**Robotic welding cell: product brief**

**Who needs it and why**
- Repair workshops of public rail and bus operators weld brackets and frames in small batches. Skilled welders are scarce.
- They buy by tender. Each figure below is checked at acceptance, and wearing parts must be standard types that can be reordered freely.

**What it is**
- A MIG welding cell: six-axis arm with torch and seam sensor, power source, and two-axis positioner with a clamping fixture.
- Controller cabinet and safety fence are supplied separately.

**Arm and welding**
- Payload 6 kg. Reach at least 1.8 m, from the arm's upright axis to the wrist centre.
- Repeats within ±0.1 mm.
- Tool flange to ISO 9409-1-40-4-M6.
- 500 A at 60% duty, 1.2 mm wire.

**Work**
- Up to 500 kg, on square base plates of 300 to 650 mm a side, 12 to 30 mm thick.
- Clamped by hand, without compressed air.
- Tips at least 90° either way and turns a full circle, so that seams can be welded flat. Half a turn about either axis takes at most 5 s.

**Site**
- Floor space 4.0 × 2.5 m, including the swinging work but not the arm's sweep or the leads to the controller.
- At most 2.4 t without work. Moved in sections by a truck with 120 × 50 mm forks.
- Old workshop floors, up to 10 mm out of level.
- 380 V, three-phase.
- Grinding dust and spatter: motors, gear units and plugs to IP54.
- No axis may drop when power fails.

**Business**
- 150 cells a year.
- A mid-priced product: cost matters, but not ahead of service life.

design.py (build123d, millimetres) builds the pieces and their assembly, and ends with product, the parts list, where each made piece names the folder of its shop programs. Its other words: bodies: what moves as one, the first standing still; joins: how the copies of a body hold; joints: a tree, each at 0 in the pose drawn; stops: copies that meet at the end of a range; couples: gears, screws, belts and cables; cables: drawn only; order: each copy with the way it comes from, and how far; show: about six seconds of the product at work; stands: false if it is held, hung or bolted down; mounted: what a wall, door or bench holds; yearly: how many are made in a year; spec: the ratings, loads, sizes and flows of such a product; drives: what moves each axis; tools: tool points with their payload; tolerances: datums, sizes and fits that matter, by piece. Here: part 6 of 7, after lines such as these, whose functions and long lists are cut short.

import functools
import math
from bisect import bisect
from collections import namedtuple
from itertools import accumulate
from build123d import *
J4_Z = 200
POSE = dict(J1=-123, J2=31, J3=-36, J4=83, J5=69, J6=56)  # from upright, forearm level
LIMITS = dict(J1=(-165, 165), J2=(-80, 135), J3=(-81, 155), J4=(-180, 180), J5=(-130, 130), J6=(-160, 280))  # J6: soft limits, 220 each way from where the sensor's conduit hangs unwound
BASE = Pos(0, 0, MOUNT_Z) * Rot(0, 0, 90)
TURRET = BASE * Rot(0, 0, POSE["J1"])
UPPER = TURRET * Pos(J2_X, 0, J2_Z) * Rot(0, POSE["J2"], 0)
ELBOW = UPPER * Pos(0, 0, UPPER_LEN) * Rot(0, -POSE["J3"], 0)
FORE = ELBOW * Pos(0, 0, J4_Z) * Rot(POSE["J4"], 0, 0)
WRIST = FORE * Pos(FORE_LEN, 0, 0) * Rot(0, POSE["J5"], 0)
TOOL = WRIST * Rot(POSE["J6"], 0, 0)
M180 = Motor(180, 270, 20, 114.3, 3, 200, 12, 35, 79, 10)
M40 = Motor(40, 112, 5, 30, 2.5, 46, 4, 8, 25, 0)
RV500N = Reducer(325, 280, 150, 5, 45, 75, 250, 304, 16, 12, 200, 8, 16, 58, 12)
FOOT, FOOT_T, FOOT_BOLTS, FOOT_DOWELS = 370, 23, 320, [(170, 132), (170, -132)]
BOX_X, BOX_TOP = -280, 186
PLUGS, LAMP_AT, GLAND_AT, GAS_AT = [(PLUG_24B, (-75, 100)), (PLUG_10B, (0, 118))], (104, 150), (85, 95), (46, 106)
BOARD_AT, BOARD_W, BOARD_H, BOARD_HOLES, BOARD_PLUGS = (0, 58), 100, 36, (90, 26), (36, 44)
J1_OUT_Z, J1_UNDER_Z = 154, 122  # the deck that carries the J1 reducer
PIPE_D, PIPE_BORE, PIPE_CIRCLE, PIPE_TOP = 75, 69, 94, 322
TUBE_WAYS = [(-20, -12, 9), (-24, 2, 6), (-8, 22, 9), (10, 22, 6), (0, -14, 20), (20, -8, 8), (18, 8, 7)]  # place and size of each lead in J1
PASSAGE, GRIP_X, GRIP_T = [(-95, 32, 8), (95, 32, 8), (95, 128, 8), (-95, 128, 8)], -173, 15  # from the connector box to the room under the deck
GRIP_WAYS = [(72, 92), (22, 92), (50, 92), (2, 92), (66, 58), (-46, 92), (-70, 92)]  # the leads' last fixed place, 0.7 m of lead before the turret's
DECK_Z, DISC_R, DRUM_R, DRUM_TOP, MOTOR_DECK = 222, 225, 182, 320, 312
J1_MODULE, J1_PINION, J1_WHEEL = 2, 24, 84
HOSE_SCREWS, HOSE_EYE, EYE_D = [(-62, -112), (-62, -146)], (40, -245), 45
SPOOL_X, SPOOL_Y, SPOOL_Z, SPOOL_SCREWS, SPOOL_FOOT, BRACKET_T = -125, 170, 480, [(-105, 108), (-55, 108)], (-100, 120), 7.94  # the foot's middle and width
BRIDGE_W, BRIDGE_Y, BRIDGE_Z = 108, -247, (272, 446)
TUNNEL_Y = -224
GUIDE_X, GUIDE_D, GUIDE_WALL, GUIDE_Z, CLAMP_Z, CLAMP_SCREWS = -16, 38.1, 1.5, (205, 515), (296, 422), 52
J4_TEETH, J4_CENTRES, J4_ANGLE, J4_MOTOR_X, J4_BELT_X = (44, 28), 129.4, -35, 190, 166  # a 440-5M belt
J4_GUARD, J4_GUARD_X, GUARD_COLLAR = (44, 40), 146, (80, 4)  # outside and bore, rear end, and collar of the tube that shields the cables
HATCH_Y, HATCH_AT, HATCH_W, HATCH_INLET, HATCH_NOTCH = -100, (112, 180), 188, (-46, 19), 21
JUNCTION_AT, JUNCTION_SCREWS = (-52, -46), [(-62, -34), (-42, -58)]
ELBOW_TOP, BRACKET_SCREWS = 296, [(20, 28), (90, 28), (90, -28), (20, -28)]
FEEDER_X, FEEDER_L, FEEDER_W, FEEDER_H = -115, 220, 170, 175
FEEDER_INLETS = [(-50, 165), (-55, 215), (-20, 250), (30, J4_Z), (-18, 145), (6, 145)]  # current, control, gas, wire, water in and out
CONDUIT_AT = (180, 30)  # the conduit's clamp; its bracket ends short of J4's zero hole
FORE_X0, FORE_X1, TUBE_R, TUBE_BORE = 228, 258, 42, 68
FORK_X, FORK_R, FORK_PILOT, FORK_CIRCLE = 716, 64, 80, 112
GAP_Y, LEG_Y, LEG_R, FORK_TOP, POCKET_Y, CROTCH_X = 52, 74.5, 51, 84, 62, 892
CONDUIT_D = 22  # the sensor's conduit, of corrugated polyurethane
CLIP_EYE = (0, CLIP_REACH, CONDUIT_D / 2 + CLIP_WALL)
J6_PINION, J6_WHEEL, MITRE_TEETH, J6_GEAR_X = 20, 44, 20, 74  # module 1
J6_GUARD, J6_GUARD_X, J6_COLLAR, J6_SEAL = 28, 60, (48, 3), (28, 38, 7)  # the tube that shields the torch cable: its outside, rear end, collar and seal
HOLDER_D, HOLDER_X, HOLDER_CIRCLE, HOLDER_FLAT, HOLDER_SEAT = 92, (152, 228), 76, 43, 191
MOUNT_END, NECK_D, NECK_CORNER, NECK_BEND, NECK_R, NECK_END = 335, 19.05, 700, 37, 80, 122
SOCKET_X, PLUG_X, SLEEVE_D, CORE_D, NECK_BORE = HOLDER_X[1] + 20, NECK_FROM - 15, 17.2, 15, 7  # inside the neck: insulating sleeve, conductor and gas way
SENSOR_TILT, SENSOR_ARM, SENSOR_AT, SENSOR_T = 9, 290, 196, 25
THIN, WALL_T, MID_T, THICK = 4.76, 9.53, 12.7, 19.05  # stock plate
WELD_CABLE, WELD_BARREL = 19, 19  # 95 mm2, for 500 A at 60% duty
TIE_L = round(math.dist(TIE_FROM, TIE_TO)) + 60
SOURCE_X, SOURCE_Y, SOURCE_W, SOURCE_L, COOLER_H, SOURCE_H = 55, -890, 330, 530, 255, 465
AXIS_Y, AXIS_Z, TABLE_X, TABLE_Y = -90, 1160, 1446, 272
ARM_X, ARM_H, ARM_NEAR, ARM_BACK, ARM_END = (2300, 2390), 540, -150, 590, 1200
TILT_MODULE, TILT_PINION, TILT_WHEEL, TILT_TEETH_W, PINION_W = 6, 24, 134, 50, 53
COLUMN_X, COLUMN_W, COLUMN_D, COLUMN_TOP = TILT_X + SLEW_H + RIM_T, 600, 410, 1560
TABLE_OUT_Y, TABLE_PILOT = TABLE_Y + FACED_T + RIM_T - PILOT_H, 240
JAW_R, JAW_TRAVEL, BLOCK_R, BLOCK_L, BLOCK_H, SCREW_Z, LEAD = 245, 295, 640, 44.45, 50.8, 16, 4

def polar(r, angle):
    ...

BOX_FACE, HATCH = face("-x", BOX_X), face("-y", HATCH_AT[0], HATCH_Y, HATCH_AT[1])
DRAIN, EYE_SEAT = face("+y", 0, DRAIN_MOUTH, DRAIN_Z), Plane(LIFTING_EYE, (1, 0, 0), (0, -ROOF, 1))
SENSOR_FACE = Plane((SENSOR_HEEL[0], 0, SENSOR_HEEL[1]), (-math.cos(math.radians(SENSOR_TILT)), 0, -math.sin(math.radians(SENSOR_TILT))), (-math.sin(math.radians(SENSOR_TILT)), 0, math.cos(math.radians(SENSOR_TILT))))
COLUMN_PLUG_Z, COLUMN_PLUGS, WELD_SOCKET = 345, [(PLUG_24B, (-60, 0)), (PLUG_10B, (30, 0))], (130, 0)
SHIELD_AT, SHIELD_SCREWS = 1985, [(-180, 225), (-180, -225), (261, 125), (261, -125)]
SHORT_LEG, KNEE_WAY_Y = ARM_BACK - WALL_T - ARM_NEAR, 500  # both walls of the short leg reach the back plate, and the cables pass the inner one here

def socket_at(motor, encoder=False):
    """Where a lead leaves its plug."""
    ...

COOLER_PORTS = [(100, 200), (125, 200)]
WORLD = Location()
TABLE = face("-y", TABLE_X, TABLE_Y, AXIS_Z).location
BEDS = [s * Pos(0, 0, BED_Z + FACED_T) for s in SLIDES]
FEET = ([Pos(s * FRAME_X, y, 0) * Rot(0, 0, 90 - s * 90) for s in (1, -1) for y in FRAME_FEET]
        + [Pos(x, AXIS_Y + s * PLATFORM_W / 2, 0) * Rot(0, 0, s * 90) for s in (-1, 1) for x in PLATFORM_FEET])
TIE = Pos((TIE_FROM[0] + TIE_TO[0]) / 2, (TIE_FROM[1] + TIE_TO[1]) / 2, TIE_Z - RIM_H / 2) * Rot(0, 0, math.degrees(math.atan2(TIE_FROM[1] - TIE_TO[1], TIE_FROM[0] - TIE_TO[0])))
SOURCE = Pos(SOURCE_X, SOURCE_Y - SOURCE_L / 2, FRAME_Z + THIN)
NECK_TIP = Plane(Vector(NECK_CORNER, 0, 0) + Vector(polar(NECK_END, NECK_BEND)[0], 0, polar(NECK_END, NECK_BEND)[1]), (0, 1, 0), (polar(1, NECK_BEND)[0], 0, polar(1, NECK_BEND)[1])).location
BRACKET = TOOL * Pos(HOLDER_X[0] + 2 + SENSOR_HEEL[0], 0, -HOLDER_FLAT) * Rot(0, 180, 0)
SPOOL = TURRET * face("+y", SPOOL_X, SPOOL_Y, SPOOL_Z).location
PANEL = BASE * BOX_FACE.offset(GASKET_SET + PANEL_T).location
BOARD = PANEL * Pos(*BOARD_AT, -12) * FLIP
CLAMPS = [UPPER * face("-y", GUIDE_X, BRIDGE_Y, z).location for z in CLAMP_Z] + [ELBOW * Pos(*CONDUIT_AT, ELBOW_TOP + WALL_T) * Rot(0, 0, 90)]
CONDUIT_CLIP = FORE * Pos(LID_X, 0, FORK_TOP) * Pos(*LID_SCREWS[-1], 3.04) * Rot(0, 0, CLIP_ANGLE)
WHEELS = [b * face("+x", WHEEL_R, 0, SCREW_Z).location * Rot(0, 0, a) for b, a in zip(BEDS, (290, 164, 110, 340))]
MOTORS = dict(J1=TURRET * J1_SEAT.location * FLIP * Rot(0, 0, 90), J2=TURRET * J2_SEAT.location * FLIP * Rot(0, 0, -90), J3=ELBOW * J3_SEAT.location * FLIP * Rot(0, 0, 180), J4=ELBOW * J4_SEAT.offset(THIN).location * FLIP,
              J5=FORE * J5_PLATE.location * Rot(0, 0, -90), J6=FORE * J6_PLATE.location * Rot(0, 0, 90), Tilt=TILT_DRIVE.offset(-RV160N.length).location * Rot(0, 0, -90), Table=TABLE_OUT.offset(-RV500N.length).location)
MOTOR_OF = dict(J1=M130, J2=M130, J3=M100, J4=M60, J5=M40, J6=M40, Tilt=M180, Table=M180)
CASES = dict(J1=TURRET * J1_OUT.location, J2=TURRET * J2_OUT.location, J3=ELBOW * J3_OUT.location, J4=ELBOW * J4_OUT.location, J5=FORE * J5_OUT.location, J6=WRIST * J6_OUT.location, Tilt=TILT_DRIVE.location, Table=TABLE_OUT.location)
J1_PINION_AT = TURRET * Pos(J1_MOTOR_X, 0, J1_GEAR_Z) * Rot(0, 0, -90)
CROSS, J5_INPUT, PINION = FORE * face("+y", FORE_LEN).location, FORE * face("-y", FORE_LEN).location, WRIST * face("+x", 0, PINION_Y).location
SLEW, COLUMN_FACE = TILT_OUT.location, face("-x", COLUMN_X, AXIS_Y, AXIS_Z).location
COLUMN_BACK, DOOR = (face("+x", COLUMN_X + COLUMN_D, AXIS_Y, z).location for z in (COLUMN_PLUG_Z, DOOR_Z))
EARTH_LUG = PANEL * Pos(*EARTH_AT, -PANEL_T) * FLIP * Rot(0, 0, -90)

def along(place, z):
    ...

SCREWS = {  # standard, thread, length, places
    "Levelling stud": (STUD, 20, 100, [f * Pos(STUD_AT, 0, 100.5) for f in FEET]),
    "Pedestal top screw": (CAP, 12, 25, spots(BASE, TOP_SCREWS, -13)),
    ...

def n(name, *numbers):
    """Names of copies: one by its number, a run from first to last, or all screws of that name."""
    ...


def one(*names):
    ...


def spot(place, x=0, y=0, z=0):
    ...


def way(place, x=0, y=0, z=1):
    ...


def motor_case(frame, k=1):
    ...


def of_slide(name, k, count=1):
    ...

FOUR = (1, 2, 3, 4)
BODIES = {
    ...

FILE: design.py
    **{f"handwheel {k}": [f"{name}-{k}" for name in ("Lead screw", "Handwheel", "Handwheel screw")] for k in FOUR},
}


def pairs(kind, first, others):
    return [[first, other, kind] for other in others]


FOOT_HOSTS = [f"{name}-{k}" for name in ("Frame rail", "Platform rail") for k in (1, 1, 2, 2)]
# The bearings of J1's centre gear, the cross shaft, the pinion shaft and J5's input are pressed on their shafts at the bench; their outer rings then slide in with retaining compound, so that no press force crosses their balls.
# The round dowel (m6), lip seals and clinched standoffs are drawn line to line with their holes
# The tube clamps are two halves each, drawn as one block
JOINS = [
    # Ring seat and flange seat are welded along both edges, the flange's rim dressed flush; the gearhead seat round its outside, except beside the brush pad.
    ["Column front-1", "Ring seat-1", "weld"], ["Arm flange-1", "Flange seat-1", "weld"], ["Arm front-1", "Gearhead seat-1", "weld"],
    *[j for k in (1, 2) for j in pairs("weld", f"Frame rail-{k}", n("Frame cross", 1, 4) + one("Source deck", "Pedestal foot")) + pairs("weld", f"Platform rail-{k}", n("Platform cross", 1, 3) + one("Tread plate", "Column pad"))],
    *[j for k, host in enumerate(FOOT_HOSTS, 1) for j in pairs("weld", host, n("Foot shelf", k) + of_slide("Foot gusset", k, 2)) + pairs("weld", f"Foot shelf-{k}", of_slide("Foot gusset", k, 2))],
    ["Tie lug-1", "Frame rail-1", "weld"], ["Tie lug-2", "Platform cross-1", "weld"], *pairs("weld", "Tie beam-1", n("Tie lug", 1, 2)),
    *[j for k in FOUR for j in pairs("weld", f"Pedestal wall-{k}", one("Pedestal foot", "Pedestal cap") + n("Pedestal wall", k % 4 + 1))],
    ["Pedestal sleeve-1", "Pedestal wall-3", "weld"], ["Cooler case-1", "Source deck-1", "rests"], ["Power source case-1", "Cooler case-1", "rests"],
    *pairs("press", "Pedestal top-1", one("Base dowel", "Base diamond pin")), *pairs("press", "Connector plate-1", n("Board standoff", 1, 4)),
    *pairs("press", "Turret-1", one("J1 lip seal", "J2 lip seal")), ["Elbow housing-1", "J3 lip seal-1", "press"], *pairs("clamp", "Guide tube-1", n("Tube clamp", 1, 2) + n("Hose clip", 1, 3)),
    *pairs("press", "Elbow housing-1", n("Elbow bush", 1, 2)), *pairs("press", "Guide tube-1", n("Guide bush", 1, 2)), *pairs("press", "Tie beam-1", n("Beam plug", 1, 2)), ["Elbow cover-1", "Harness bush-1", "press"],
    ["Base-1", "Stop pin-1", "press"], ["Stop pin-1", "Stop buffer-1", "press"], ["Elbow housing-1", "J4 belt cap-1", "press"],
    ["Base-1", "Cable grip-1", "press"], *[[f"{wall}-1", f"Drum bush-{k}", "press"] for k, wall in enumerate(("Column front", "Arm outer wall", "Arm front", "Arm inner wall"), 1)], *pairs("press", "Arm inner wall-1", n("Hole plug", 1, 3)),
    ["Earth clamp-1", "Workpiece-1", "magnet"],
    ["J4 pulley-1", "J4 wave generator-1", "press"], ["J6 gear-1", "J6 wave generator-1", "press"],
    *pairs("glue", "Bearing sleeve-1", n("Cross bearing outer", 1, 2)), *pairs("press", "Cross shaft-1", n("Cross bearing inner", 1, 2)),
    *pairs("press", "Wrist body-1", one("Support bearing outer", "J5 nose bearing outer", "Ear cap")), *pairs("glue", "Wrist body-1", n("Pinion bearing outer", 1, 2)), *pairs("press", "Pinion shaft-1", n("Pinion bearing inner", 1, 2)),
    *pairs("press", "J5 input shaft-1", one("J5 wave generator", "J5 input bearing inner")), ["J5 input cover-1", "J5 input bearing outer-1", "glue"],
    *pairs("press", "Tool flange-1", one("Flange dowel", "J6 guard tube")), *pairs("press", "Forearm tube-1", one("J4 guard tube") + n("Forearm dowel", 1, 2)), *pairs("press", "Wrist body-1", one("J6 lip seal", "Wrist dowel")),
    ["Turret-1", "Centre gear bearing outer-1", "glue"], ["J1 centre gear-1", "Centre gear bearing inner-1", "press"], ["Base-1", "Reducer dowel-1", "press"], *pairs("press", "Upper arm-1", n("Reducer dowel", 2, 3)),

    ["Tilt gearbox output-1", "Reducer dowel-4", "press"], ["Gearhead output-1", "Turntable dowel-1", "press"], ["J6 reducer output-1", "Wrist dowel-2", "press"], ["Torch holder-1", "Wrist dowel-3", "press"],
    *[j for wall in one("Column front", "Column back") for j in pairs("weld", wall, one("Column foot", "Column top") + n("Column side", 1, 2))], *[j for k in (1, 2) for j in pairs("weld", f"Column side-{k}", one("Column foot", "Column top"))],
    *pairs("weld", "Drum ring-1", one("Drum back", "Drum front")), ["Drum front-1", "Drum seal-1", "press"], ["Column skirt-1", "Skirt floor-1", "weld"],
    # Inside the knee the inner wall takes 8 mm fillets to chords and back, laid through the front plate's window.
    *[j for k in (1, 2) for j in pairs("weld", f"Arm chord-{k}", one("Arm front", "Arm back", "Arm inner wall", "Arm outer wall", "Arm near end", "Arm far end", "Arm flange") + of_slide("Arm rib", k, 2))],
    *pairs("weld", "Arm flange-1", n("Arm outer wall") + n("Arm rib", 1, 6)), *pairs("weld", "Arm near end-1", one("Arm inner wall", "Arm outer wall") + n("Arm rib", 5, 6)),
    *pairs("weld", "Arm front-1", one("Arm inner wall", "Arm far end", "Corner flange")), *pairs("weld", "Arm back-1", one("Arm outer wall", "Arm inner wall", "Arm far end")),
    *[j for k in FOUR for j in pairs("weld", f"Rim corner-{k}", n("Rim side", k) + n("Rim side", k % 4 + 1) + n("Stay", (k + 2) % 4 + 1)) + pairs("weld", "Faceplate-1", n("Stay", k))
      + [[f"Bed pad-{k}", f"Rim side-{k % 4 + 1}", "weld"], [f"End block-{k}", f"Screw bush-{k}", "press"], [f"Screw guard-{k}", f"Scale-{k}", "glue"]]
      + pairs("weld", f"Carriage-{k}", of_slide("Jaw cheek", k, 2)) + pairs("weld", f"Jaw seat-{k}", of_slide("Jaw cheek", k, 2))],
]


def hinge(name, on, moves, place, axis=(0, 0, 1), **more):
    return {"name": name, "type": "hinge", "on": on, "moves": moves, "at": spot(place), "axis": way(place, *axis), **more}


def span(axis):
    return [limit - POSE[axis] for limit in LIMITS[axis]]


WITHDRAWN = {"J1": -22, "J2": -22, "J3": 22}  # the torch leaves the work before wrist or positioner swing round
# A jaw's range begins at the workpiece; without one it runs 41 further in, to its stop screw
JOINTS = [
    hinge("J1", "floor", "turret", TURRET, range=span("J1")), hinge("J2", "turret", "upper arm", UPPER, (0, 1, 0), range=span("J2")), hinge("J3", "upper arm", "elbow", ELBOW, (0, -1, 0), range=span("J3")),
    hinge("J4", "elbow", "forearm", FORE, (1, 0, 0), range=span("J4"), after=WITHDRAWN), hinge("J5", "forearm", "wrist", WRIST, (0, 1, 0), range=span("J5"), after=WITHDRAWN), hinge("J6", "wrist", "torch", TOOL, (1, 0, 0), range=span("J6"), after=WITHDRAWN),
    hinge("tilt", "floor", "L arm", SLEW, range=[-180, 180], after=WITHDRAWN), hinge("table", "L arm", "table", CASES["Table"], range=[-360, 360], after=WITHDRAWN),
    *[hinge(name, on, name, place, axis) for name, on, place, axis in (
        ("J1 centre gear", "turret", TURRET, (0, 0, 1)), ("J1 rotor", "turret", J1_PINION_AT, (0, 0, 1)), ("J2 rotor", "turret", UPPER, (0, 1, 0)), ("J3 rotor", "elbow", ELBOW, (0, -1, 0)),
        ("J4 wave generator", "elbow", FORE, (1, 0, 0)), ("J4 rotor", "elbow", MOTORS["J4"], (0, 0, -1)), ("J5 wave generator", "forearm", WRIST, (0, 1, 0)), ("J5 rotor", "forearm", MOTORS["J5"], (0, 0, -1)),
        ("J6 wave generator", "wrist", WRIST, (1, 0, 0)), ("pinion shaft", "wrist", PINION, (0, 0, 1)), ("cross shaft", "wrist", CROSS, (0, 0, 1)), ("J6 rotor", "forearm", MOTORS["J6"], (0, 0, 1)),
        ("tilt pinion", "floor", CASES["Tilt"], (0, 0, 1)), ("tilt rotor", "floor", CASES["Tilt"], (0, 0, 1)), ("table rotor", "L arm", CASES["Table"], (0, 0, 1)))],
    *[{"name": f"jaw {k}", "type": "slide", "on": "table", "moves": f"jaw {k}", "at": spot(bed, JAW_R, 0, SCREW_Z), "axis": way(bed, 1, 0, 0), "range": [0, JAW_TRAVEL]} for k, bed in enumerate(BEDS, 1)],
    *[hinge(f"handwheel {k}", "table", f"handwheel {k}", wheel, range=[0, JAW_TRAVEL * 360 / LEAD], holds_by=[f"Lead screw-{k}", f"Lead nut-{k}"]) for k, wheel in enumerate(WHEELS, 1)],
]


def geared(follows, drive, ratio, first, second, **more):
    return {"follows": follows, "drive": drive, "ratio": ratio, "between": [first, second], **more}


COUPLES = [
    geared("J1 centre gear", "J1", -36.75, "J1 centre gear-1", "J1 reducer output-1", unit=True), geared("J1 rotor", "J1 centre gear", -J1_WHEEL / J1_PINION, "J1 pinion-1", "J1 centre gear-1"),
    geared("J2 rotor", "J2", 141, "J2 input gear-1", "J2 reducer output-1", unit=True), geared("J3 rotor", "J3", -126, "J3 input gear-1", "J3 reducer output-1", unit=True),
    geared("J4 wave generator", "J4", -50, "J4 wave generator-1", "J4 reducer output-1", unit=True), {"follows": "J4 rotor", "drive": "J4 wave generator", "between": ["J4 motor pulley-1", "J4 pulley-1"], "belt": "J4 belt-1"},
    geared("J5 wave generator", "J5", -100, "J5 wave generator-1", "J5 reducer output-1", unit=True), {"follows": "J5 rotor", "drive": "J5 wave generator", "between": ["Wrist pulley-1", "Wrist pulley-2"], "belt": "J5 belt-1"},
    geared("J6 wave generator", "J6", -30, "J6 wave generator-1", "J6 reducer output-1", unit=True), geared("pinion shaft", "J6 wave generator", -J6_WHEEL / J6_PINION, "Pinion shaft-1", "J6 gear-1"),
    geared("cross shaft", "pinion shaft", -1, "Mitre gear-1", "Mitre gear-2"), {"follows": "J6 rotor", "drive": "cross shaft", "between": ["Wrist pulley-3", "Wrist pulley-4"], "belt": "J6 belt-1"},
    geared("tilt pinion", "tilt", -TILT_WHEEL / TILT_PINION, "Tilt pinion-1", "Slewing ring outer-1"), geared("tilt rotor", "tilt pinion", 41, "Tilt input gear-1", "Tilt gearbox output-1", unit=True),
    geared("table rotor", "table", 159, "Gearhead input gear-1", "Gearhead output-1", unit=True),
    *[geared(f"jaw {k}", f"handwheel {k}", LEAD / 360, f"Lead nut-{k}", f"Lead screw-{k}", unit=True, left=True) for k in FOUR],
]
DRIVES = [{"joint": joint, "by": [f"Servo {frame} stator-{k}", f"Servo {frame} rotor-{k}"], "rated": rated, "peak": peak, "speed": speed, "brake": True, **({"with": "J5"} if joint == "J6" else {})} for joint, frame, k, rated, peak, speed in (
    ("J1", 130, 1, 820, 2400, 160), ("J2", 130, 2, 900, 2500, 160), ("J3", 100, 1, 410, 1000, 160), ("J4", 60, 1, 65, 190, 300), ("J5", 40, 1, 26, 56, 300), ("J6", 40, 2, 20, 50, 500),
    ("tilt", 180, 1, 4400, 11000, 50), ("table", 180, 2, 4400, 11000, 70))]


# ---- Order of assembly
def put(copies, place=WORLD, toward=(0, 0, 1), travel=60):
    return {"put": copies, "from": way(place, *toward), "travel": travel}


def fasten(name, first=None, last=None, travel=0):
    """Screws that point one way."""
    _, _, length, places = SCREWS[name]
    return put(n(name, first, last or first) if first else n(name), places[(first or 1) - 1], travel=travel or length + 4)


def fasten_from_side(name, centre, sunk=0):
    """A ring of screws under an overhang: each comes in toward the centre, then goes down its hole."""
    _, _, length, places = SCREWS[name]
    return [{"put": n(name, k), "path": [[v * (length + sunk + 4) for v in way(p)], [round(v, 3) for v in (p.position - centre.position).normalized() * 120]]} for k, p in enumerate(places, 1)]


def group(name, steps, place=WORLD, toward=(0, 0, 1), travel=300):
    return [{"group": name, "steps": steps}, put(["@" + name], place, toward, travel)]


def first(copies):
    return {"put": copies}


def wound(name):
    return {"put": n(name), "in_place": "wound"}


def whole_motor(frame, k=1):
    return motor_case(frame, k) + n(f"Servo {frame} rotor", k)


def unit_of(stem, input_name, k=1):
    return n(f"{stem} case", k) + n(f"{stem} output", k) + n(input_name, k)


def bearing(stem, k=1):
    return n(f"{stem} inner", k) + n(f"{stem} outer", k)


def feet(numbers):
    return [step for k in numbers for step in (
        put(n("Foot shelf", k), FEET[k - 1], (1, 0, 0)), put(of_slide("Foot gusset", k, 2), FEET[k - 1], (1, 0, 0), 80),
        *group(f"foot {k}", [first(n("Foot pad", k)), fasten("Levelling stud", k), put(n("Lock nut", k), travel=100)], toward=(0, 0, -1), travel=70), put(n("Lock nut", k + len(FEET)), travel=200))]


BACK, X, Y = (0, 0, -1), (1, 0, 0), (0, 1, 0)
NX, NY = (-1, 0, 0), (0, -1, 0)
FRAME_STEPS = [
    {"group": "robot frame", "steps": [
        first(n("Frame rail", 1)), put(n("Frame cross", 1, 4), toward=NX, travel=300), put(n("Frame rail", 2), toward=NX), put(one("Source deck", "Pedestal foot")),
        *[put(n("Pedestal wall", k), travel=1000) for k in FOUR], put(n("Pedestal cap")), put(n("Pedestal sleeve"), toward=Y), put(n("Pedestal top")), fasten("Pedestal top screw"), *feet(FOUR)]},
    first(["@robot frame"]),
    *group("tie", [first(n("Tie beam")), put(n("Tie lug", 1, 2)), put(n("Beam plug", 1), TIE, NX, 25), put(n("Beam plug", 2), TIE, X, 25)], toward=X, travel=100),
    *group("platform", [first(n("Platform rail", 1)), put(n("Platform cross", 1, 3), toward=Y, travel=100), put(n("Platform rail", 2), toward=Y), put(n("Tread plate")), put(n("Column pad")), *feet((5, 6, 7, 8))], travel=120),
    put(n("Floor anchor", 1, 16), travel=200), put(one("Base dowel", "Base diamond pin")),
]
SHOULDER_STEPS = [
    *group("base and turret", [
        first(n("Base")), put(n("J1 face O-ring"), travel=80), put(n("Reducer dowel", 1), travel=80), put(n("Cable grip"), BASE, NX, 130), put(n("Stop pin"), travel=90), put(n("Stop buffer")), fasten("Drain plug"),
        *group("turret", [
            first(n("Turret")), put(n("J1 lip seal"), toward=BACK, travel=100), put(n("J1 O-ring"), toward=BACK),
            *group("J1 unit", [first(unit_of("J1 reducer", "J1 centre gear")), put(bearing("Centre gear bearing"), travel=30)], toward=BACK, travel=100), fasten("J1 case screw"),
            put(n("Eye bolt"), TURRET * EYE_SEAT.location, travel=25), fasten("Neck plug")], travel=100),
        fasten("J1 output screw"), put(n("Cable tube O-ring"), toward=BACK, travel=140), put(n("Cable tube"), toward=BACK, travel=340), fasten("Cable tube screw")], travel=60),
    *fasten_from_side("Base bolt", along(BASE, FOOT_T)),
    put(n("Connector gasket"), PANEL),
    *group("connector plate", [
        first(n("Connector plate")), put(n("Board standoff", 1, 4), PANEL, travel=20), put(one("Power plug", "Encoder plug"), PANEL), fasten("Plug screw", 1, 8), put(one("Pilot lamp", "Signal socket", "Gas coupling"), PANEL),
        put(n("Small back nut", 1, 2) + n("Large back nut"), PANEL, BACK, 30), put(n("Backup board"), BOARD), fasten("Board screw"), put(n("Earth lug"), EARTH_LUG), put(n("Earth washer"), EARTH_LUG), fasten("Earth screw")],
        PANEL, travel=60),
    fasten("Connector plate screw"),
    put(n("J1 motor O-ring")), *group("J1 motor", [first(whole_motor(130, 1)), put(n("J1 pinion"), toward=BACK), put(n("J1 end washer"), toward=BACK), fasten("J1 shaft screw"), fasten("J1 pinion screw")], travel=90), fasten("Main motor screw", 1, 4), fasten("Grease plug", 1, 2, 300),
    put(n("J2 O-ring"), CASES["J2"]), put(one("J2 reducer case", "J2 reducer output"), CASES["J2"], travel=110), fasten("J2 case screw"), put(n("J2 lip seal"), MOTORS["J2"], BACK, 140),
    *group("J2 motor", [first(whole_motor(130, 2)), put(n("J2 input gear"), MOTORS["J2"]), put(n("Seal washer", 1), MOTORS["J2"]), fasten("Draw screw", 1, travel=70)], MOTORS["J2"], BACK, 240), fasten("Main motor screw", 5, 8), fasten("Grease plug", 3, 4, 250),
    put(one("Hose bracket", "Spool bracket"), travel=30), fasten("Turret bracket screw"), put(n("Hose grommet")),
    *group("upper arm", [first(n("Upper arm")), put(n("J2 face O-ring"), UPPER, Y), put(n("J3 face O-ring"), UPPER, Y), put(n("Reducer dowel", 2, 3), UPPER, Y)], CASES["J2"], travel=60),
    put(n("J2 clamp ring"), CASES["J2"], travel=80), fasten("Upper arm screw", 1, 12),
    *group("guide", [first(n("Guide tube")), put(n("Hose clip", 2), UPPER, travel=180), put(n("Tube clamp", 1), UPPER, BACK, 120), put(n("Tube clamp", 2), UPPER, travel=120),
                     put(n("Hose clip", 1), UPPER, BACK), put(n("Hose clip", 3), UPPER), put(n("Guide bush", 1), UPPER, BACK), put(n("Guide bush", 2), UPPER)], CLAMPS[0], travel=40), fasten("Clamp screw", 1, 4),
]
ELBOW_STEPS = [
    *group("elbow", [
        first(n("Elbow housing")), put(n("Elbow bush", 1, 2), ELBOW, NX), put(n("J3 O-ring"), CASES["J3"]), put(one("J3 reducer case", "J3 reducer output"), CASES["J3"], travel=100), fasten("J3 case screw"), put(n("J3 lip seal"), MOTORS["J3"], BACK, 110),
        *group("J3 motor", [first(whole_motor(100)), put(n("J3 input gear"), MOTORS["J3"]), put(n("Seal washer", 2), MOTORS["J3"]), fasten("Draw screw", 2, travel=70)], MOTORS["J3"], BACK, 180), fasten("Main motor screw", 9, 12), fasten("Grease plug", 5, 6),
        *group("J4 unit", [first(unit_of("J4 reducer", "J4 wave generator")), put(n("J4 pulley"), CASES["J4"], BACK), fasten("J4 hub screw", 1), fasten("J4 hub screw", 2)], CASES["J4"], travel=70), fasten("J4 case screw"),
        wound("J4 belt")], CASES["J3"], BACK, 50),
    put(n("J3 clamp ring"), CASES["J3"], travel=80), fasten("Upper arm screw", 13, 20),
    *group("forearm", [first(n("Forearm tube")), put(n("J4 guard tube"), FORE, NX), put(n("Forearm dowel", 1), FORE, NX), put(n("Forearm dowel", 2), FORE, X)], CASES["J4"], travel=120),
    *fasten_from_side("J4 output screw", FORE * Pos(FORE_X1, 0, 0)),
    *group("J4 motor", [first(whole_motor(60)), put(n("J4 motor plate"), MOTORS["J4"]), fasten("J4 motor screw", travel=150), put(n("J4 motor pulley"), MOTORS["J4"]), fasten("J4 pulley screw")], MOTORS["J4"], BACK, 110),
    fasten("J4 plate screw", travel=150), put(n("J4 belt cap"), ELBOW, NX, 30),
]
WRIST_STEPS = [
    *group("fork", [
        first(n("Wrist fork")),
        *group("wrist", [first(n("Wrist body")), put(bearing("J5 nose bearing"), J5_INPUT, travel=20), put(n("Wrist dowel", 1), J5_INPUT, travel=20), put(n("J6 lip seal"), WRIST, X), *[fasten("Grease plug", k) for k in (7, 8, 9)]], WRIST, X, 200),
        put(one("J5 reducer case", "J5 reducer output"), J5_INPUT, travel=40), fasten("J5 output screw", travel=125),
        *group("J5 input", [first(n("J5 input shaft")), put(n("J5 wave generator"), J5_INPUT, BACK, 40), put(bearing("J5 input bearing"), J5_INPUT, travel=30), put(n("J5 input cover"), J5_INPUT, travel=30)], J5_INPUT, travel=50),
        fasten("J5 case screw"), put(n("Ear cap"), CROSS, travel=70), put(n("Mitre gear", 2), CROSS, travel=60),
        *group("pinion shaft", [first(n("Pinion shaft")), put(bearing("Pinion bearing", 2), PINION, BACK, 70), put(n("Inner spacer"), PINION, BACK, 70), put(n("Bearing spacer"), PINION, BACK, 70),
                                put(bearing("Pinion bearing", 1), PINION, BACK, 40), put(n("Gear spacer"), PINION, BACK, 30)], PINION, travel=110),
        fasten("Mitre gear screw", 2, travel=50), fasten("Spacer screw"), put(bearing("Support bearing"), CROSS, travel=40),
        *group("J6 unit", [first(unit_of("J6 reducer", "J6 wave generator")), put(n("Wrist dowel", 2), TOOL, X), put(n("J6 gear"), CASES["J6"], BACK)], CASES["J6"], travel=50), fasten("J6 case screw"),
        *group("cross shaft", [
            first(n("Cross shaft")), put(bearing("Cross bearing", 1), CROSS, travel=40), put(n("Mitre shim"), CROSS, BACK, 30), put(n("Mitre gear", 1), CROSS, BACK, 30), fasten("Mitre gear screw", 1, travel=40),
            put(n("Bearing sleeve"), CROSS), put(bearing("Cross bearing", 2), CROSS, travel=30)], CROSS, travel=50),
        fasten("Leg screw"),
        *[step for k, axis in ((1, "J5"), (2, "J6")) for step in (
            *group(f"{axis} motor", [first(whole_motor(40, k)), put(n("Motor plate", k), MOTORS[axis], travel=40), fasten("Wrist motor screw", 4 * k - 3, 4 * k), put(n("Wrist pulley", 2 * k - 1), MOTORS[axis], travel=30),
                                     fasten("Wrist pulley screw", 4 * k - 3), fasten("Wrist pulley screw", 4 * k - 2)], MOTORS[axis], travel=140),
            put(n("Wrist pulley", 2 * k), MOTORS[axis], travel=30), fasten("Wrist pulley screw", 4 * k - 1), fasten("Wrist pulley screw", 4 * k), wound(f"{axis} belt"), fasten("Motor plate screw", 4 * k - 3, 4 * k))]], FORE, X, 40),
    fasten("Fork screw"), put(n("Left fork cover"), FORE, Y), fasten("Fork cover screw", 1, 6), put(n("Right fork cover"), FORE, NY), fasten("Fork cover screw", 7, 12),
    put(n("Duct cover", 1), FORE, Y), fasten("Flat cover screw", 1, 8), put(n("Duct cover", 2), FORE, NY), fasten("Flat cover screw", 9, 16), put(n("Fork lid"), FORE), fasten("Flat cover screw", 17, 21),
    put(n("Harness junction"), ELBOW, NY), fasten("Junction screw"), put(n("Elbow cover"), ELBOW, NY), fasten("Elbow cover screw"), put(n("Harness bush"), ELBOW, NX, 24),
    *group("tool flange", [first(n("Tool flange")), put(n("J6 guard tube"), TOOL, NX)], TOOL, X, 80), fasten("Tool flange screw"),
]
TORCH_STEPS = [
    put(n("Flange dowel"), TOOL, X), put(n("Insulator"), TOOL, X), put(n("Insulator washer", 1, 4), TOOL, X), fasten("Insulator screw"),
    {"group": "torch", "steps": [first(one("Collision mount", "Socket liner", "Neck socket")), put(n("Torch holder"), TOOL, NX), fasten("Mount screw"), put(n("Wrist dowel", 3), TOOL, NX),
                                 put(one("Torch neck", "Neck sleeve", "Neck conductor", "Neck nut"), TOOL, X),
                                 *[put(copies, TOOL * NECK_TIP, travel=90) for copies in map(n, ("Tip holder", "Contact tip", "Nozzle liner", "Gas diffuser", "Nozzle"))]]},
    {"put": ["@torch"], "path": [[6 * v for v in way(TOOL, *X)], [250 * v for v in way(TOOL, *Y)]]},
    *fasten_from_side("Holder screw", TOOL * Pos(HOLDER_SEAT, 0, 0), HOLDER_X[1] - HOLDER_SEAT),
    *group("sensor", [first(n("Sensor bracket")), put(n("Seam sensor"), BRACKET * SENSOR_FACE.location, BACK), fasten("Sensor screw")], BRACKET, travel=40), fasten("Sensor bracket screw", travel=160),
    put(n("Conduit clip"), CONDUIT_CLIP), fasten("Conduit clip screw"),
    *group("feeder", [first(n("Wire feeder")), put(n("Feeder bracket"), ELBOW), fasten("Feeder screw", 5, 8), put(n("Tube clamp", 3), ELBOW), fasten("Clamp screw", 5, 6)], ELBOW, travel=200), fasten("Feeder screw", 1, 4),
    put(one("Wire spool", "Spool cover"), SPOOL), fasten("Spool screw"),
    put(one("Cooler case", "Cooler front", "Cooler filler", "Filler cap")), put(one("Power source case", "Power source front", "Power source back", "Power source panel")),
]
POSITIONER_STEPS = [
    *group("column", [first(n("Column foot")), put(n("Column front")), put(n("Column side", 1, 2), toward=X), put(n("Column back"), toward=X), put(n("Column top")), put(n("Ring seat"), toward=NX)], travel=60),
    fasten("Column bolt"),
    *group("drum", [first(n("Drum back")), put(n("Drum ring"), toward=NX), put(n("Drum front"), toward=NX)], toward=NX), fasten("Drum screw", travel=120),
    put(n("Drum bush", 1), toward=NX, travel=150), put(one("Slewing ring inner", "Slewing ring outer"), toward=NX, travel=120), fasten("Inner race screw", travel=150),
    *group("tilt drive", [first(unit_of("Tilt gearbox", "Tilt input gear")), put(n("Gearbox slide"), toward=NX), fasten("Tilt gearbox screw"), fasten("Jack screw"),
                          put(n("Reducer dowel", 4), toward=NX), put(n("Tilt pinion"), toward=NX), fasten("Tilt pinion screw")], toward=X, travel=520),
    put(n("Slide washer", 1, 4), toward=X, travel=480), fasten("Slide screw", travel=480), put(whole_motor(180, 1), toward=X, travel=480), fasten("Positioner motor screw", 1, 4),
    put(n("Power plug", 2) + n("Encoder plug", 2) + n("Weld socket"), toward=X), fasten("Plug screw", 9, 16), {"put": n("Weld socket nut"), "path": [[-30, 0, 0], [0, 0, 650], [120, 0, 0]]},
    put(n("Column door"), toward=X), fasten("Red cover screw", 5, 10), put(n("Drum seal"), toward=NX),
    *group("skirt", [first(n("Column skirt")), put(n("Skirt floor"), toward=BACK)], toward=NX, travel=120), fasten("Red cover screw", 1, 4, 150),
    *group("L arm", [
        first(n("Arm chord", 1)), *[put(n(name), travel=560) for name in ("Arm front", "Arm inner wall", "Arm near end", "Arm outer wall", "Arm far end", "Arm back")], put(n("Arm chord", 2)), put(n("Arm flange"), toward=X),
        put(n("Arm rib", 1, 6), toward=NX, travel=100), put(n("Corner flange"), toward=NY), put(n("Flange seat"), toward=X), put(n("Gearhead seat"), toward=NY), fasten("Corner screw"),
        put(n("Drum bush", 2), toward=X), put(n("Drum bush", 3), toward=NY), {"put": n("Drum bush", 4), "path": [[SHIELD_AT - ARM_X[0], 0, 0], [0, -200, 0]]}], toward=NX, travel=60),
    fasten("Arm flange screw", travel=250), fasten("Arm box screw", travel=160), put(n("Hole plug", 1, 3), toward=NX),
    put(unit_of("Gearhead", "Gearhead input gear"), toward=NY, travel=120), fasten("Gearhead screw"), put(whole_motor(180, 2), toward=Y, travel=240), fasten("Positioner motor screw", 5, 8),
    put(n("Arm shield"), toward=NY), fasten("Red cover screw", 11, 14), put(n("Arm port cover"), toward=NX), fasten("Red cover screw", 15, 18),
    put(n("Brush pad"), toward=NY), put(n("Brush pad washer", 1, 4), toward=NY), fasten("Brush pad screw"), put(n("Earth brush"), toward=NY), fasten("Brush screw"), put(n("Weld lug", 1), toward=NY), fasten("Lug screw", 1), put(n("Turntable dowel"), toward=NY),
    *group("turntable", [first(n("Turntable")), put(n("Slip ring"), toward=Y), fasten("Slip ring screw")], toward=NY, travel=60), fasten("Turntable screw"),
    *group("fixture", [
        first(n("Faceplate")), put(n("Stay", 1, 4), TABLE), put(n("Rim corner", 1, 4), TABLE, BACK), put(n("Rim side", 1, 4), TABLE, BACK), put(n("Bed pad", 1, 4), TABLE),
        put(n("Bed packer", 1, 4), TABLE), put(n("Slide bed", 1, 4), TABLE), fasten("Packer screw"), fasten("Bed pad screw"),
        put(n("Guide rail", 1, 8), TABLE), fasten("Rail screw"), fasten("Jaw stop screw"), *[put(of_slide("Guide runner", k, 4), bed, X, 480) for k, bed in enumerate(BEDS, 1)],
        put(n("Weld lug", 2), TABLE), fasten("Lug screw", 2),
        *[step for k, bed in enumerate(BEDS, 1) for step in group(f"screw {k}", [
            first(n("End block", k)), put(n("Screw bush", k), bed, NX), put(n("Lead screw", k) + n("Lead nut", k), bed, NX, 100), put(n("Handwheel", k), bed, X), fasten("Handwheel screw", k)], TABLE, travel=60)],
        fasten("End block screw"), *group("jaws", [first(n("Carriage", 1, 4)), put(n("Jaw cheek", 1, 8), TABLE), put(n("Jaw seat", 1, 4), TABLE)], TABLE, travel=60), fasten("Runner screw"), fasten("Lead nut screw"),
        put(n("Jaw pad", 1, 4), TABLE), put(n("Jaw", 1, 4), TABLE), put(n("Jaw bush", 1, 16), TABLE), put(n("Jaw washer", 1, 16), TABLE), fasten("Jaw screw"),
        *[put(n("Screw guard", k), bed, X, 30) for k, bed in enumerate(BEDS, 1)], fasten("Guard screw"), *[put(n("Scale", k), bed, X, 30) for k, bed in enumerate(BEDS, 1)],
        fasten("Scale screw")], TABLE, travel=40),
    fasten("Disc screw"),
    {"group": "work", "steps": [first(n("Workpiece")), put(n("Earth clamp"), TABLE, BACK)]},
    put(["@work"], TABLE, travel=100), put(n("Jaw strap", 1, 4), TABLE), fasten("Heel screw"), fasten("Strap screw"),
]


# ---- Cables; each is drawn as one round lead, without its cores and small plugs
def lead(d, finish, *legs):
    """A cable through legs of (body, place, points). A point is (x, y, z), or (x, y, z, and its direction); elsewhere it follows its neighbours."""
    stops = [(body, Vector(spot(place, *p[:3])), Vector(way(place, *p[3:])) if len(p) > 3 else None) for body, place, points in legs for p in points]
    through = []
    for k, (body, at, heading) in enumerate(stops):
        behind, ahead = at - stops[max(k - 1, 0)][1], stops[min(k + 1, len(stops) - 1)][1] - at
        heading = heading or behind * ahead.length ** 2 + ahead * behind.length ** 2 + 1e-6 * (behind + ahead)
        through.append([body, [round(v, 1) for v in at], [round(v, 3) for v in heading.normalized()]])
    return {"d": d, "finish": finish, "through": through}


def into(body, axis, encoder, run=0):
    """The last leg of a motor's lead."""
    x, y, z = socket_at(MOTOR_OF[axis], encoder)
    return body, MOTORS[axis], [(x + run, y, z, -1, 0, 0)] * bool(run) + [(x, y, z, -1, 0, 0)]


SERVICE_LOOPS = [  # from (y, z) on the inside of the connector plate, in the order of GRIP_WAYS; each has enough slack to draw the plate 120 off its box
    [(85, 70), (-219, 101, 108), (-228, 78, 156), (-250, 33, 147), (-245, 28, 96), (-225, 45, 81)],
    [(8, 125), (-244, -4, 132), (-240, -36, 143), (-246, -78, 118), (-208, -41, 79), (-202, 2, 87)],
    [(65, 60), (-215, 61, 62), (-192, 7, 48), (-222, -27, 69), (-246, -4, 103), (-233, 32, 110)],
    [(-8, 125), (-232, 28, 119), (-258, 53, 155), (-273, 6, 165), (-231, -41, 143), (-205, -15, 108)],
    None,
    [(-GAS_AT[0], GAS_AT[1]), (-223, -19, 123), (-217, 17, 110), (-229, 22, 67), (-228, -17, 50), (-214, -43, 67)],
    [(-GLAND_AT[0], GLAND_AT[1]), (-236, -65, 107), (-232, -52, 112), (-219, 3, 98), (-218, -10, 50), (-218, -46, 50)]]
HARNESS_TAILS = [  # the arm harness parts at the grip into a power and an encoder tail: size, height in its way, and loop
    (12, 3, [(75, 140), (-212, 52, 133), (-196, -10, 123), (-220, -40, 83), (-243, -8, 40), (-232, 37, 37)]),
    (8, -7, [(0, 100), (-228, 12, 98), (-211, 11, 102), (-181, -19, 102), (-191, -47, 64), (-212, -34, 42)])]


def from_the_plate(loop):
    return [(BOX_X + 13, *loop[0], 1, 0, 0), *loop[1:]] if loop else []


def up_the_tube(k):
    """From its service loop through its way in the grip, in a slack half turn under the deck and up through J1. It is free of twist at J1's zero."""
    (u, v, _), (across, up) = TUBE_WAYS[k], GRIP_WAYS[k]
    side = math.copysign(1, across)
    turn = [(*polar(r + abs(across) / 3, side * angle), up - drop) for r, angle, drop in ((102, 88, 16), (114, 30, 35))]
    mouth = polar(math.hypot(u, v), math.degrees(math.atan2(v, u)) + POSE["J1"] / 2)
    return [("floor", BASE, [*from_the_plate(SERVICE_LOOPS[k]), *[(GRIP_X + x, across, up, 1, 0, 0) for x in (0, GRIP_T)], *turn, (mouth[0] + 60, mouth[1] - 25 * side, up / 2), (*mouth, J1_UNDER_Z - 6, 0, 0, 1)]),
            ("turret", TURRET, [(u, v, PIPE_TOP, 0, 0, 1)])]


def from_junction(v, h, *points):
    u = JUNCTION_AT[0] + 16
    return [("elbow", ELBOW * HATCH.location, [(u, JUNCTION_AT[1] + v, h, 1, 0, 0), (u + h + 17, JUNCTION_AT[1] + v + 18, -12, 0, 0.2, -1)]), ("elbow", ELBOW, list(points))]


def down_the_forearm(angle, axis, encoder):
    """Beside the torch cable, through the J4 guard tube."""
    y, z = polar(15, angle)
    x, across, low = (FORE.inverse() * MOTORS[axis] * Pos(*socket_at(M40, encoder))).position
    return [("forearm", FORE, [(J4_GUARD_X - 2, y, z, 1, 0, 0), (FORE_X1, y, z, 1, 0, 0), (FORK_X + 28, y, z, 1, 0, 0), (x - 18, across, low - 18, 1, 0, 0)]), into("forearm", axis, encoder)]


def up_the_guide(u, v, inlet):
    back = FEEDER_X - FEEDER_L - 16
    return [("turret", TURRET, [(HOSE_EYE[0] + u, HOSE_EYE[1] + v, MOTOR_DECK + 2, 0.35, -0.1, 1), (120 + u, -268 + v, 420), (178 + u, -272 + v, 520)]),
            ("upper arm", UPPER, [(25 + u, -272 + v, 105), *[(GUIDE_X + u, BRIDGE_Y - 23 + v, z, 0, 0, 1) for z in GUIDE_Z], (-90 + u, -270 + v, 640), (-190 + u, -262 + v, 790)]),
            ("elbow", ELBOW, [(back - 60, inlet[0] - 130, inlet[1] - 170), (back - 120, inlet[0] - 45, inlet[1] - 50), (back, *inlet, 1, 0, 0)])]


def up_the_arm(u):
    return [("turret", TURRET, [(u / 3, -50, 385), (30 + u, -135, 385), (105 + u, -200, 385), (185 + u, -215, 440)]),
            ("upper arm", UPPER, [(95 + u, -226, 20), (62 + u, -226, 150), *[(u, TUNNEL_Y, z, 0, 0, 1) for z in BRIDGE_Z], (u - 55, -228, 550), (u - 115, -232, 640)])]


def to_the_column(at, height, y):
    """From the floor to a plug on the column's back."""
    return [("floor", WORLD, [(3260, y, 10, -1, 0, 0), (3170, y, 90), (3130, AXIS_Y + at[0], COLUMN_PLUG_Z - 60)]), ("floor", COLUMN_BACK, [(*at, height, 0, 0, -1)])]

def through_the_tilt(at, side, h):
    """From the inside of a plug, up the column, along the tilt axis and inside the L arm. The metre that hangs in the column takes the twist."""
    return [("floor", COLUMN_BACK, [(*at, -18, 0, 0, -1)]),
            ("floor", WORLD, [(COLUMN_X + 280, AXIS_Y + side, 500), (COLUMN_X + 260, AXIS_Y + side, 850), (COLUMN_X + 160, AXIS_Y + side / 4, AXIS_Z - 50 + h), (COLUMN_X + 10, AXIS_Y - 4, AXIS_Z + h, -1, -0.1, 0)]),
            ("L arm", WORLD, [(ARM_X[1], AXIS_Y - 4, AXIS_Z + h, -1, 0.25, 0), (ARM_X[0] + 28, AXIS_Y + 75, AXIS_Z + h, 0, 1, 0), (ARM_X[0] + 50, KNEE_WAY_Y - 80, AXIS_Z + h, 0, 1, 0), (ARM_X[0], KNEE_WAY_Y, AXIS_Z + h, -1, 0.5, 0),
                              (ARM_X[0] - 70, KNEE_WAY_Y + 16, AXIS_Z + h, -1, 0, 0)])]


def to_the_table(h, encoder):
    """Out beside the motor, and in a loop to its socket."""
    y = TABLE_OUT_Y + RV500N.length - socket_at(M180, encoder)[2]
    return [("L arm", WORLD, [(TABLE_X + 270, 490, AXIS_Z + h, -1, 0.1, -0.3), (TABLE_X + 115 + 2 * h, ARM_BACK - 8, AXIS_Z - 85 + h, 0, 1, -0.4), (TABLE_X + 175, y + 20, AXIS_Z - 135), (TABLE_X + 222, y + 8, AXIS_Z - 60)]), into("L arm", "Table", encoder)]


# Rails, all from the controller's cabinet, which is left out with its main breaker, transformer, servo drivers (each trips on overload), pendant and two-channel stop buttons (they cut the drives, drop the brakes and stop arc and wire):
#   560 V bus, 40 A: drivers of J1 and J2 (22 A peak), J3 (12 A), tilt and table (42 A).  325 V bus, 15 A: drivers of J4 (9 A), J5 and J6 (4 A).
#   24 V, 10 A: eight brake outputs, seam sensor, collision switch.  5 V, 2 A: eight encoders, backed at 3.6 V by the cell on the backup board, and the pilot lamp.
# Power trunk to the base's 24B plug (31 contacts), then one lead a motor, with its brake pair: J1 and J2 direct, J3 to J6 in the arm harness, whose breakout in the elbow has a tail to each motor's plug.
# Encoder trunk to the 10B plug, and on the same way to each encoder's input. Tilt and table have their own trunks and plugs on the column.
# Sensor and collision switch: signal socket, conduit through the upper arm, along the forearm to the torch. The conduit slides in its clamp, and the loop at the elbow pays out what J4 winds on.
# Power source, 380 V three phase, 24 kVA, with its own breaker and mains lead; it feeds the cooler. Its interface lead to the controller carries arc start, set points and the stop circuit.
# Weld current, 500 A on 95 mm2: weld cable, feeder, torch cable, neck socket, neck conductor, tip; back by the earth clamp, faceplate, turntable, slip ring, insulated brush, column socket and return cable.
# The jaws are insulated from their slides, so the clamp's lead is the only way back from the work.
# Lugs, slip ring and the faced seats between them are bare metal. The feeder takes 24 V, 4 A by its control lead.
# Earth: by the power trunk to the screw on the connector plate, and by each motor's lead to its frame and link.
# Gas: supply hose, source, coupling, feeder's valve, torch cable, neck, tip holder, diffuser, nozzle. Wire: spool, conduit, feeder, torch cable, liner, tip. Water, 1 l/min: cooler, hose, feeder, torch cable, neck, and back.
RUBBER, SLEEVE, HOSE = "black rubber", "#9a9ca0 plastic", "#c02838 plastic"
NECK_TANGENT = NECK_R * math.tan(math.radians(NECK_BEND / 2))
SOURCE_BACK = SOURCE_Y + SOURCE_L / 2 + 30
UP_THE_PEDESTAL = [(150, -370, 250), (125, -300, 350), (160, -285, 506), (140, -288, 690), (114, -288, 898), (138, -288, 1002), (148, -298, 1095), (95, -355, 1150), (45, -445, 1228), (0, -488, 1308), (-82, -492, 1345), (-180, -385, 1364), (-152, -272, 1388)]
HOSE_BIGHT = [(205, -510, 330), (275, -530, 210), (290, -420, 115), (245, -350, 210), (195, -335, 280)]  # the water hoses' slack beside the rail pays out what J1 winds on the turret
(_, TILT_POWER), (_, TILT_ENCODER) = COLUMN_PLUGS
CABLES = [
    lead(26, SLEEVE, ("floor", PANEL, [(*PLUGS[0][1], 90, 0, 0, 1)]), ("floor", WORLD, [(-125, -462, 1256), (-190, -440, 1190), (-185, -340, 1140), (-105, -245, 1105), (-35, -208, 1000), (-4, -205, 815), (10, -205, 470), (-10, -235, 310), (-110, -320, 232), (-205, -360, 212), (-290, -390, 130), (-360, -400, 30), (-520, -420, 13, -1, 0, 0)])),
    lead(22, SLEEVE, ("floor", PANEL, [(*PLUGS[1][1], 90, 0, 0, 1)]), ("floor", WORLD, [(-35, -460, 1290), (-105, -482, 1245), (-138, -420, 1175), (-95, -310, 1135), (-25, -236, 1060), (18, -210, 920, 0.1, 0.05, -1), (36, -208, 480, 0, -0.05, -1), (20, -245, 320), (-90, -350, 232), (-205, -392, 210), (-290, -420, 130), (-360, -435, 30), (-520, -455, 11, -1, 0, 0)])),
    lead(8, HOSE, ("floor", PANEL, [(*GAS_AT, 30, 0, 0, 1)]), ("floor", WORLD, [(36, -365, 1255), (-5, -400, 1190), (-60, -400, 1090), (-98, -385, 1012), (-85, -320, 990), (15, -262, 972), (80, -258, 867), (120, -258, 646), (160, -258, 424), (165, -280, 270), (110, -420, 235), (60, SOURCE_BACK + 70, 420), (60, SOURCE_BACK, 520, 0, -1, 0)])),
    lead(7, RUBBER, ("floor", PANEL, [(*GLAND_AT, 40, 0, 0, 1)]), ("floor", WORLD, [(80, -365, 1300), (52, -385, 1285), (58, -380, 1220), (60, -300, 1110), (98, -275, 960), (106, -275, 686), (100, -275, 460), (40, -330, 260), (-90, -400, 228), (-200, -430, 208), (-290, -450, 130), (-360, -465, 20), (-520, -485, 4, -1, 0, 0)])),
    lead(WELD_CABLE, RUBBER, ("floor", along(SOURCE, COOLER_H), [(-125, -94, 38, 0, -1, 0), (-145, -170, -20), (-215, -150, -185), (-300, -70, -300), (-335, 120, -410), (-345, 400, -430), (-330, 600, -310), (-265, 660, -236)]),
         ("floor", WORLD, [(-90, -470, 225), (100, -480, 215), (185, -400, 225), (150, -300, 330), (182, -272, 506), (158, -272, 690), (128, -272, 898), (155, -272, 1002), (168, -285, 1100), (110, -350, 1165), (59, -437, 1237), (10, -475, 1321), (-75, -480, 1358), (-162, -375, 1378), (-136, -262, 1398)]),
         *up_the_guide(-6, 0, FEEDER_INLETS[0])),
    lead(10, RUBBER, ("floor", WORLD, [(0, SOURCE_BACK, 560, 0, 1, 0), (10, SOURCE_BACK + 80, 460), (70, -440, 250), *UP_THE_PEDESTAL]), *up_the_guide(10.5, 0, FEEDER_INLETS[1])),
    *[lead(8, RUBBER, ("floor", SOURCE, [(u, SOURCE_L + 14, v, 0, 1, 0)]), ("floor", WORLD, [(x + 10 * k, y - 10 * k, z + 4 * k) for x, y, z in HOSE_BIGHT]),
           ("floor", WORLD, [(x - k, y - 10 * k, z - 4 * k) for x, y, z in UP_THE_PEDESTAL[1:]]), *up_the_guide(5.5, s * 10.5, inlet))
      for k, s, (u, v), inlet in zip((1, 2), (1, -1), COOLER_PORTS, FEEDER_INLETS[4:])],
    lead(8, RUBBER, ("floor", WORLD, [(105, SOURCE_BACK, 490, 0, 1, 0), (105, SOURCE_BACK + 50, 420, 0, 0, -1)]), ("floor", SOURCE, [(50, SOURCE_L, 150, 0, -1, 0)])),
    lead(9, RUBBER, *up_the_tube(0), ("turret", TURRET, [(-24, -45, 420), (-45, -112, 455), (-85, -128, 460)]), into("turret", "J1", False)),
    lead(6, RUBBER, *up_the_tube(1), ("turret", TURRET, [(-28, -30, 450), (-45, -105, 500), (-88, -120, 505)]), into("turret", "J1", True)),
    lead(9, RUBBER, *up_the_tube(2), ("turret", TURRET, [(0, 55, 385), (45, 128, 395), (112, 156, 392)]), into("turret", "J2", False, 18)),
    lead(6, RUBBER, *up_the_tube(3), ("turret", TURRET, [(16, 60, 368), (50, 138, 370), (122, 180, 385)]), into("turret", "J2", True, 18)),
    lead(20, "#55585c plastic", *up_the_tube(4), *up_the_arm(0), ("upper arm", UPPER, [(-125, -232, 735), (-90, -215, 830)]), ("elbow", ELBOW * HATCH.location, [(-211, -79, 66), (-HATCH_W / 2 - 12, *HATCH_INLET, 1, 0, 0), (JUNCTION_AT[0] - 16, *HATCH_INLET, 1, 0, 0)])),
    *[lead(d, "#55585c plastic", ("floor", BASE, [*from_the_plate(loop), (GRIP_X, GRIP_WAYS[4][0], GRIP_WAYS[4][1] + h, 1, 0, 0)])) for d, h, loop in HARNESS_TAILS],
    lead(8, RUBBER, *up_the_tube(5), *up_the_arm(22), ("upper arm", UPPER, [(-170, -232, 780)]),
         ("elbow", ELBOW, [(-380, -150, 90), (-450, -60, 205), (FEEDER_X - FEEDER_L - 16, *FEEDER_INLETS[2], 1, 0, 0)])),
    lead(8, RUBBER, *from_junction(-11, 8, (70, -35, 125), (0, -8, 128), (-62, -6, 128, -1, 0, 0), (-98, 5, 95), (-118, 45, 40), (-104, 72, 4)), into("elbow", "J3", False)),
    lead(6, RUBBER, *from_junction(-11, 18, (76, -28, 128), (0, 6, 128), (-62, 7, 128, -1, 0, 0), (-95, 25, 100), (-118, 80, 42), (-100, 108, 4)), into("elbow", "J3", True)),
    lead(6, RUBBER, *from_junction(-11, 28, (80, -20, 136), (0, 8, 140), (-60, 8, 140, -1, 0, 0), (-90, 45, 135), (-50, 100, 120), (90, 166, 86), (240, 181, 74)), into("elbow", "J4", False, 16)),
    lead(5, RUBBER, *from_junction(0, 8, (72, -36, 140), (0, -4, 143), (-62, -4, 143, -1, 0, 0), (-98, 42, 142), (-55, 106, 128), (90, 172, 94), (262, 190, 72)), into("elbow", "J4", True, 16)),
    lead(5, RUBBER, *from_junction(0, 18, (116, -20, 182)), *down_the_forearm(-25, "J5", False)),
    lead(4, RUBBER, *from_junction(0, 28, (122, -8, 204)), *down_the_forearm(0, "J5", True)),
    lead(5, RUBBER, *from_junction(11, 8, (112, -30, 172)), *down_the_forearm(205, "J6", False)),
    lead(4, RUBBER, *from_junction(11, 18, (120, -32, 180)), *down_the_forearm(180, "J6", True)),
    # The torch cable lies in a free bow between the fork's crotch and the wrist. Its 300 are 30 more than a straight wrist needs, and enough to go round J5's 130 degrees on a radius of 69.
    lead(22, RUBBER, ("elbow", ELBOW, [(FEEDER_X + 26, 0, J4_Z, 1, 0, 0), (J4_BELT_X, 0, J4_Z, 1, 0, 0)]), ("forearm", FORE, [(FORK_X, 0, 0, 1, 0, 0), (CROTCH_X - 22, 0, 0, 1, 0, 0), (940, 0, 27, 1, 0, 0.6), (1005, 0, 48, 1, 0, 0), (1073, 0, 14, 0.8, 0, -1)]),
         ("wrist", WRIST, [(J6_GUARD_X, 0, 0, 1, 0, 0)]), ("torch", TOOL, [(SOCKET_X, 0, 0, 1, 0, 0)])),
    # The wire conduit's bow behind the feeder pays out what J2 and J3 ask, with bends of 100 or more.
    lead(9, RUBBER, ("turret", TURRET, [(SPOOL_X - 106, SPOOL_Y + 52, SPOOL_Z + 106, 0.2, -0.2, 1), (-180, 150, 810), (-40, 75, 1090), (210, 80, 1450)]),
         ("elbow", ELBOW, [(-660, 100, -40), (-800, 85, 140, 0, -0.1, 1), (-650, 55, 290, 1, -0.1, 0), (FEEDER_X - FEEDER_L - 16, *FEEDER_INLETS[3], 1, 0, 0)])),
    # The sensor's conduit is gripped in the clip on the fork. From there to the sensor nothing holds it: this service loop, 950 long, takes up all of J5 and J6.
    lead(CONDUIT_D, RUBBER, ("turret", TURRET, [(6, -40, 400, 0.2, -1, 0.25), (60, -160, 425), (150, -222, 490)]), ("upper arm", UPPER, [(12, -196, 62), (0, -152, 142), (0, -158, 200), (0, -171, 330), (0, -178, 480), (0, -178, 590), (-6, -196, 655), (-55, -250, 700), (-155, -268, 715), (-235, -345, 728)]),
         ("elbow", ELBOW, [(-120, -425, -105), (-58, -335, -10), (-6, -211, 95), (10, -170, 200), (30, -110, 300), (85, -10, 335), (CONDUIT_AT[0], CONDUIT_AT[1], ELBOW_TOP + WALL_T + 23, 1, 0, 0)]),
         ("forearm", FORE, [(300, 118, 12), (423, 102, 42), (564, 112, 48), (698, 136, 36), (765, 132, 58)]), ("forearm", CONDUIT_CLIP, [(*CLIP_EYE, 1, 0, 0)]),
         ("forearm", FORE, [(1000, 66, 182, 0.8, 0.6, 1), (1165, 238, 240, 0.4, 1, -0.8)]), ("torch", BRACKET * SENSOR_FACE.location, [(SENSOR_AT - 100, -40, -SENSOR_T - 21, 1, 0, 0)])),
    lead(7, RUBBER, *up_the_tube(6), ("turret", TURRET, [(10, -12, 388), (6, -40, 400, 0.2, -1, 0.25)])),
    lead(6, RUBBER, ("torch", BRACKET * SENSOR_FACE.location, [(SENSOR_AT - 100, 40, -SENSOR_T - 21, -1, 0, 0)]), ("torch", TOOL, [(214, -58, -90), (244, -76, -32), (272, -33, 0, 0, 1, 0)])),
    lead(3, RUBBER, ("floor", BOARD, [(BOARD_PLUGS[0], 0, 9, 0, 0, 1), (34, -25, 30)]), ("floor", PANEL, [(12, 100, -36), (4, 104, -18, 0, 0, 1)])),
    lead(3, RUBBER, ("floor", BOARD, [(BOARD_PLUGS[1], 0, 9, 0, 0, 1), (60, -30, 30)]), ("floor", PANEL, [(100, 138, -36), (*LAMP_AT, -18, 0, 0, 1)])),
    lead(20, RUBBER, *to_the_column(TILT_POWER, 90, AXIS_Y + 40)),
    lead(12, RUBBER, *to_the_column(TILT_ENCODER, 90, AXIS_Y + 80)),
    lead(14, RUBBER, ("floor", COLUMN_BACK, [(TILT_POWER[0], 30, -18, 0, 0, -1)]), into("floor", "Tilt", False, 30)),
    lead(8, RUBBER, ("floor", COLUMN_BACK, [(TILT_ENCODER[0], 15, -18, 0, 0, -1)]), ("floor", WORLD, [(COLUMN_X + 360, AXIS_Y + 15, 430)]), into("floor", "Tilt", True, 30)),
    lead(14, RUBBER, *through_the_tilt((TILT_POWER[0], -30), -160, -7), *to_the_table(-7, False)),
    lead(8, RUBBER, *through_the_tilt((TILT_ENCODER[0], -15), 150, -19), *to_the_table(-19, True)),
    lead(WELD_CABLE, RUBBER, ("floor", along(SOURCE, COOLER_H), [(-70, -94, 38, 0, -1, 0), (-78, -165, -30), (-85, -190, -260)]), ("floor", WORLD, [(-10, -1310, 35), (70, -1215, 12), (170, -1110, 14)]),
         ("floor", TIE, [(-TIE_L / 2 - 4, 0, 0, 1, 0, 0), (TIE_L / 2 + 4, 0, 0, 1, 0, 0)]),
         ("floor", WORLD, [(1470, -125, 14), (1700, AXIS_Y + WELD_SOCKET[0], 10, 1, 0, 0), (2980, AXIS_Y + WELD_SOCKET[0], 10, 1, 0, 0), (3130, AXIS_Y + WELD_SOCKET[0], 180)]), ("floor", COLUMN_BACK, [(*WELD_SOCKET, 70, 0, 0, -1)])),
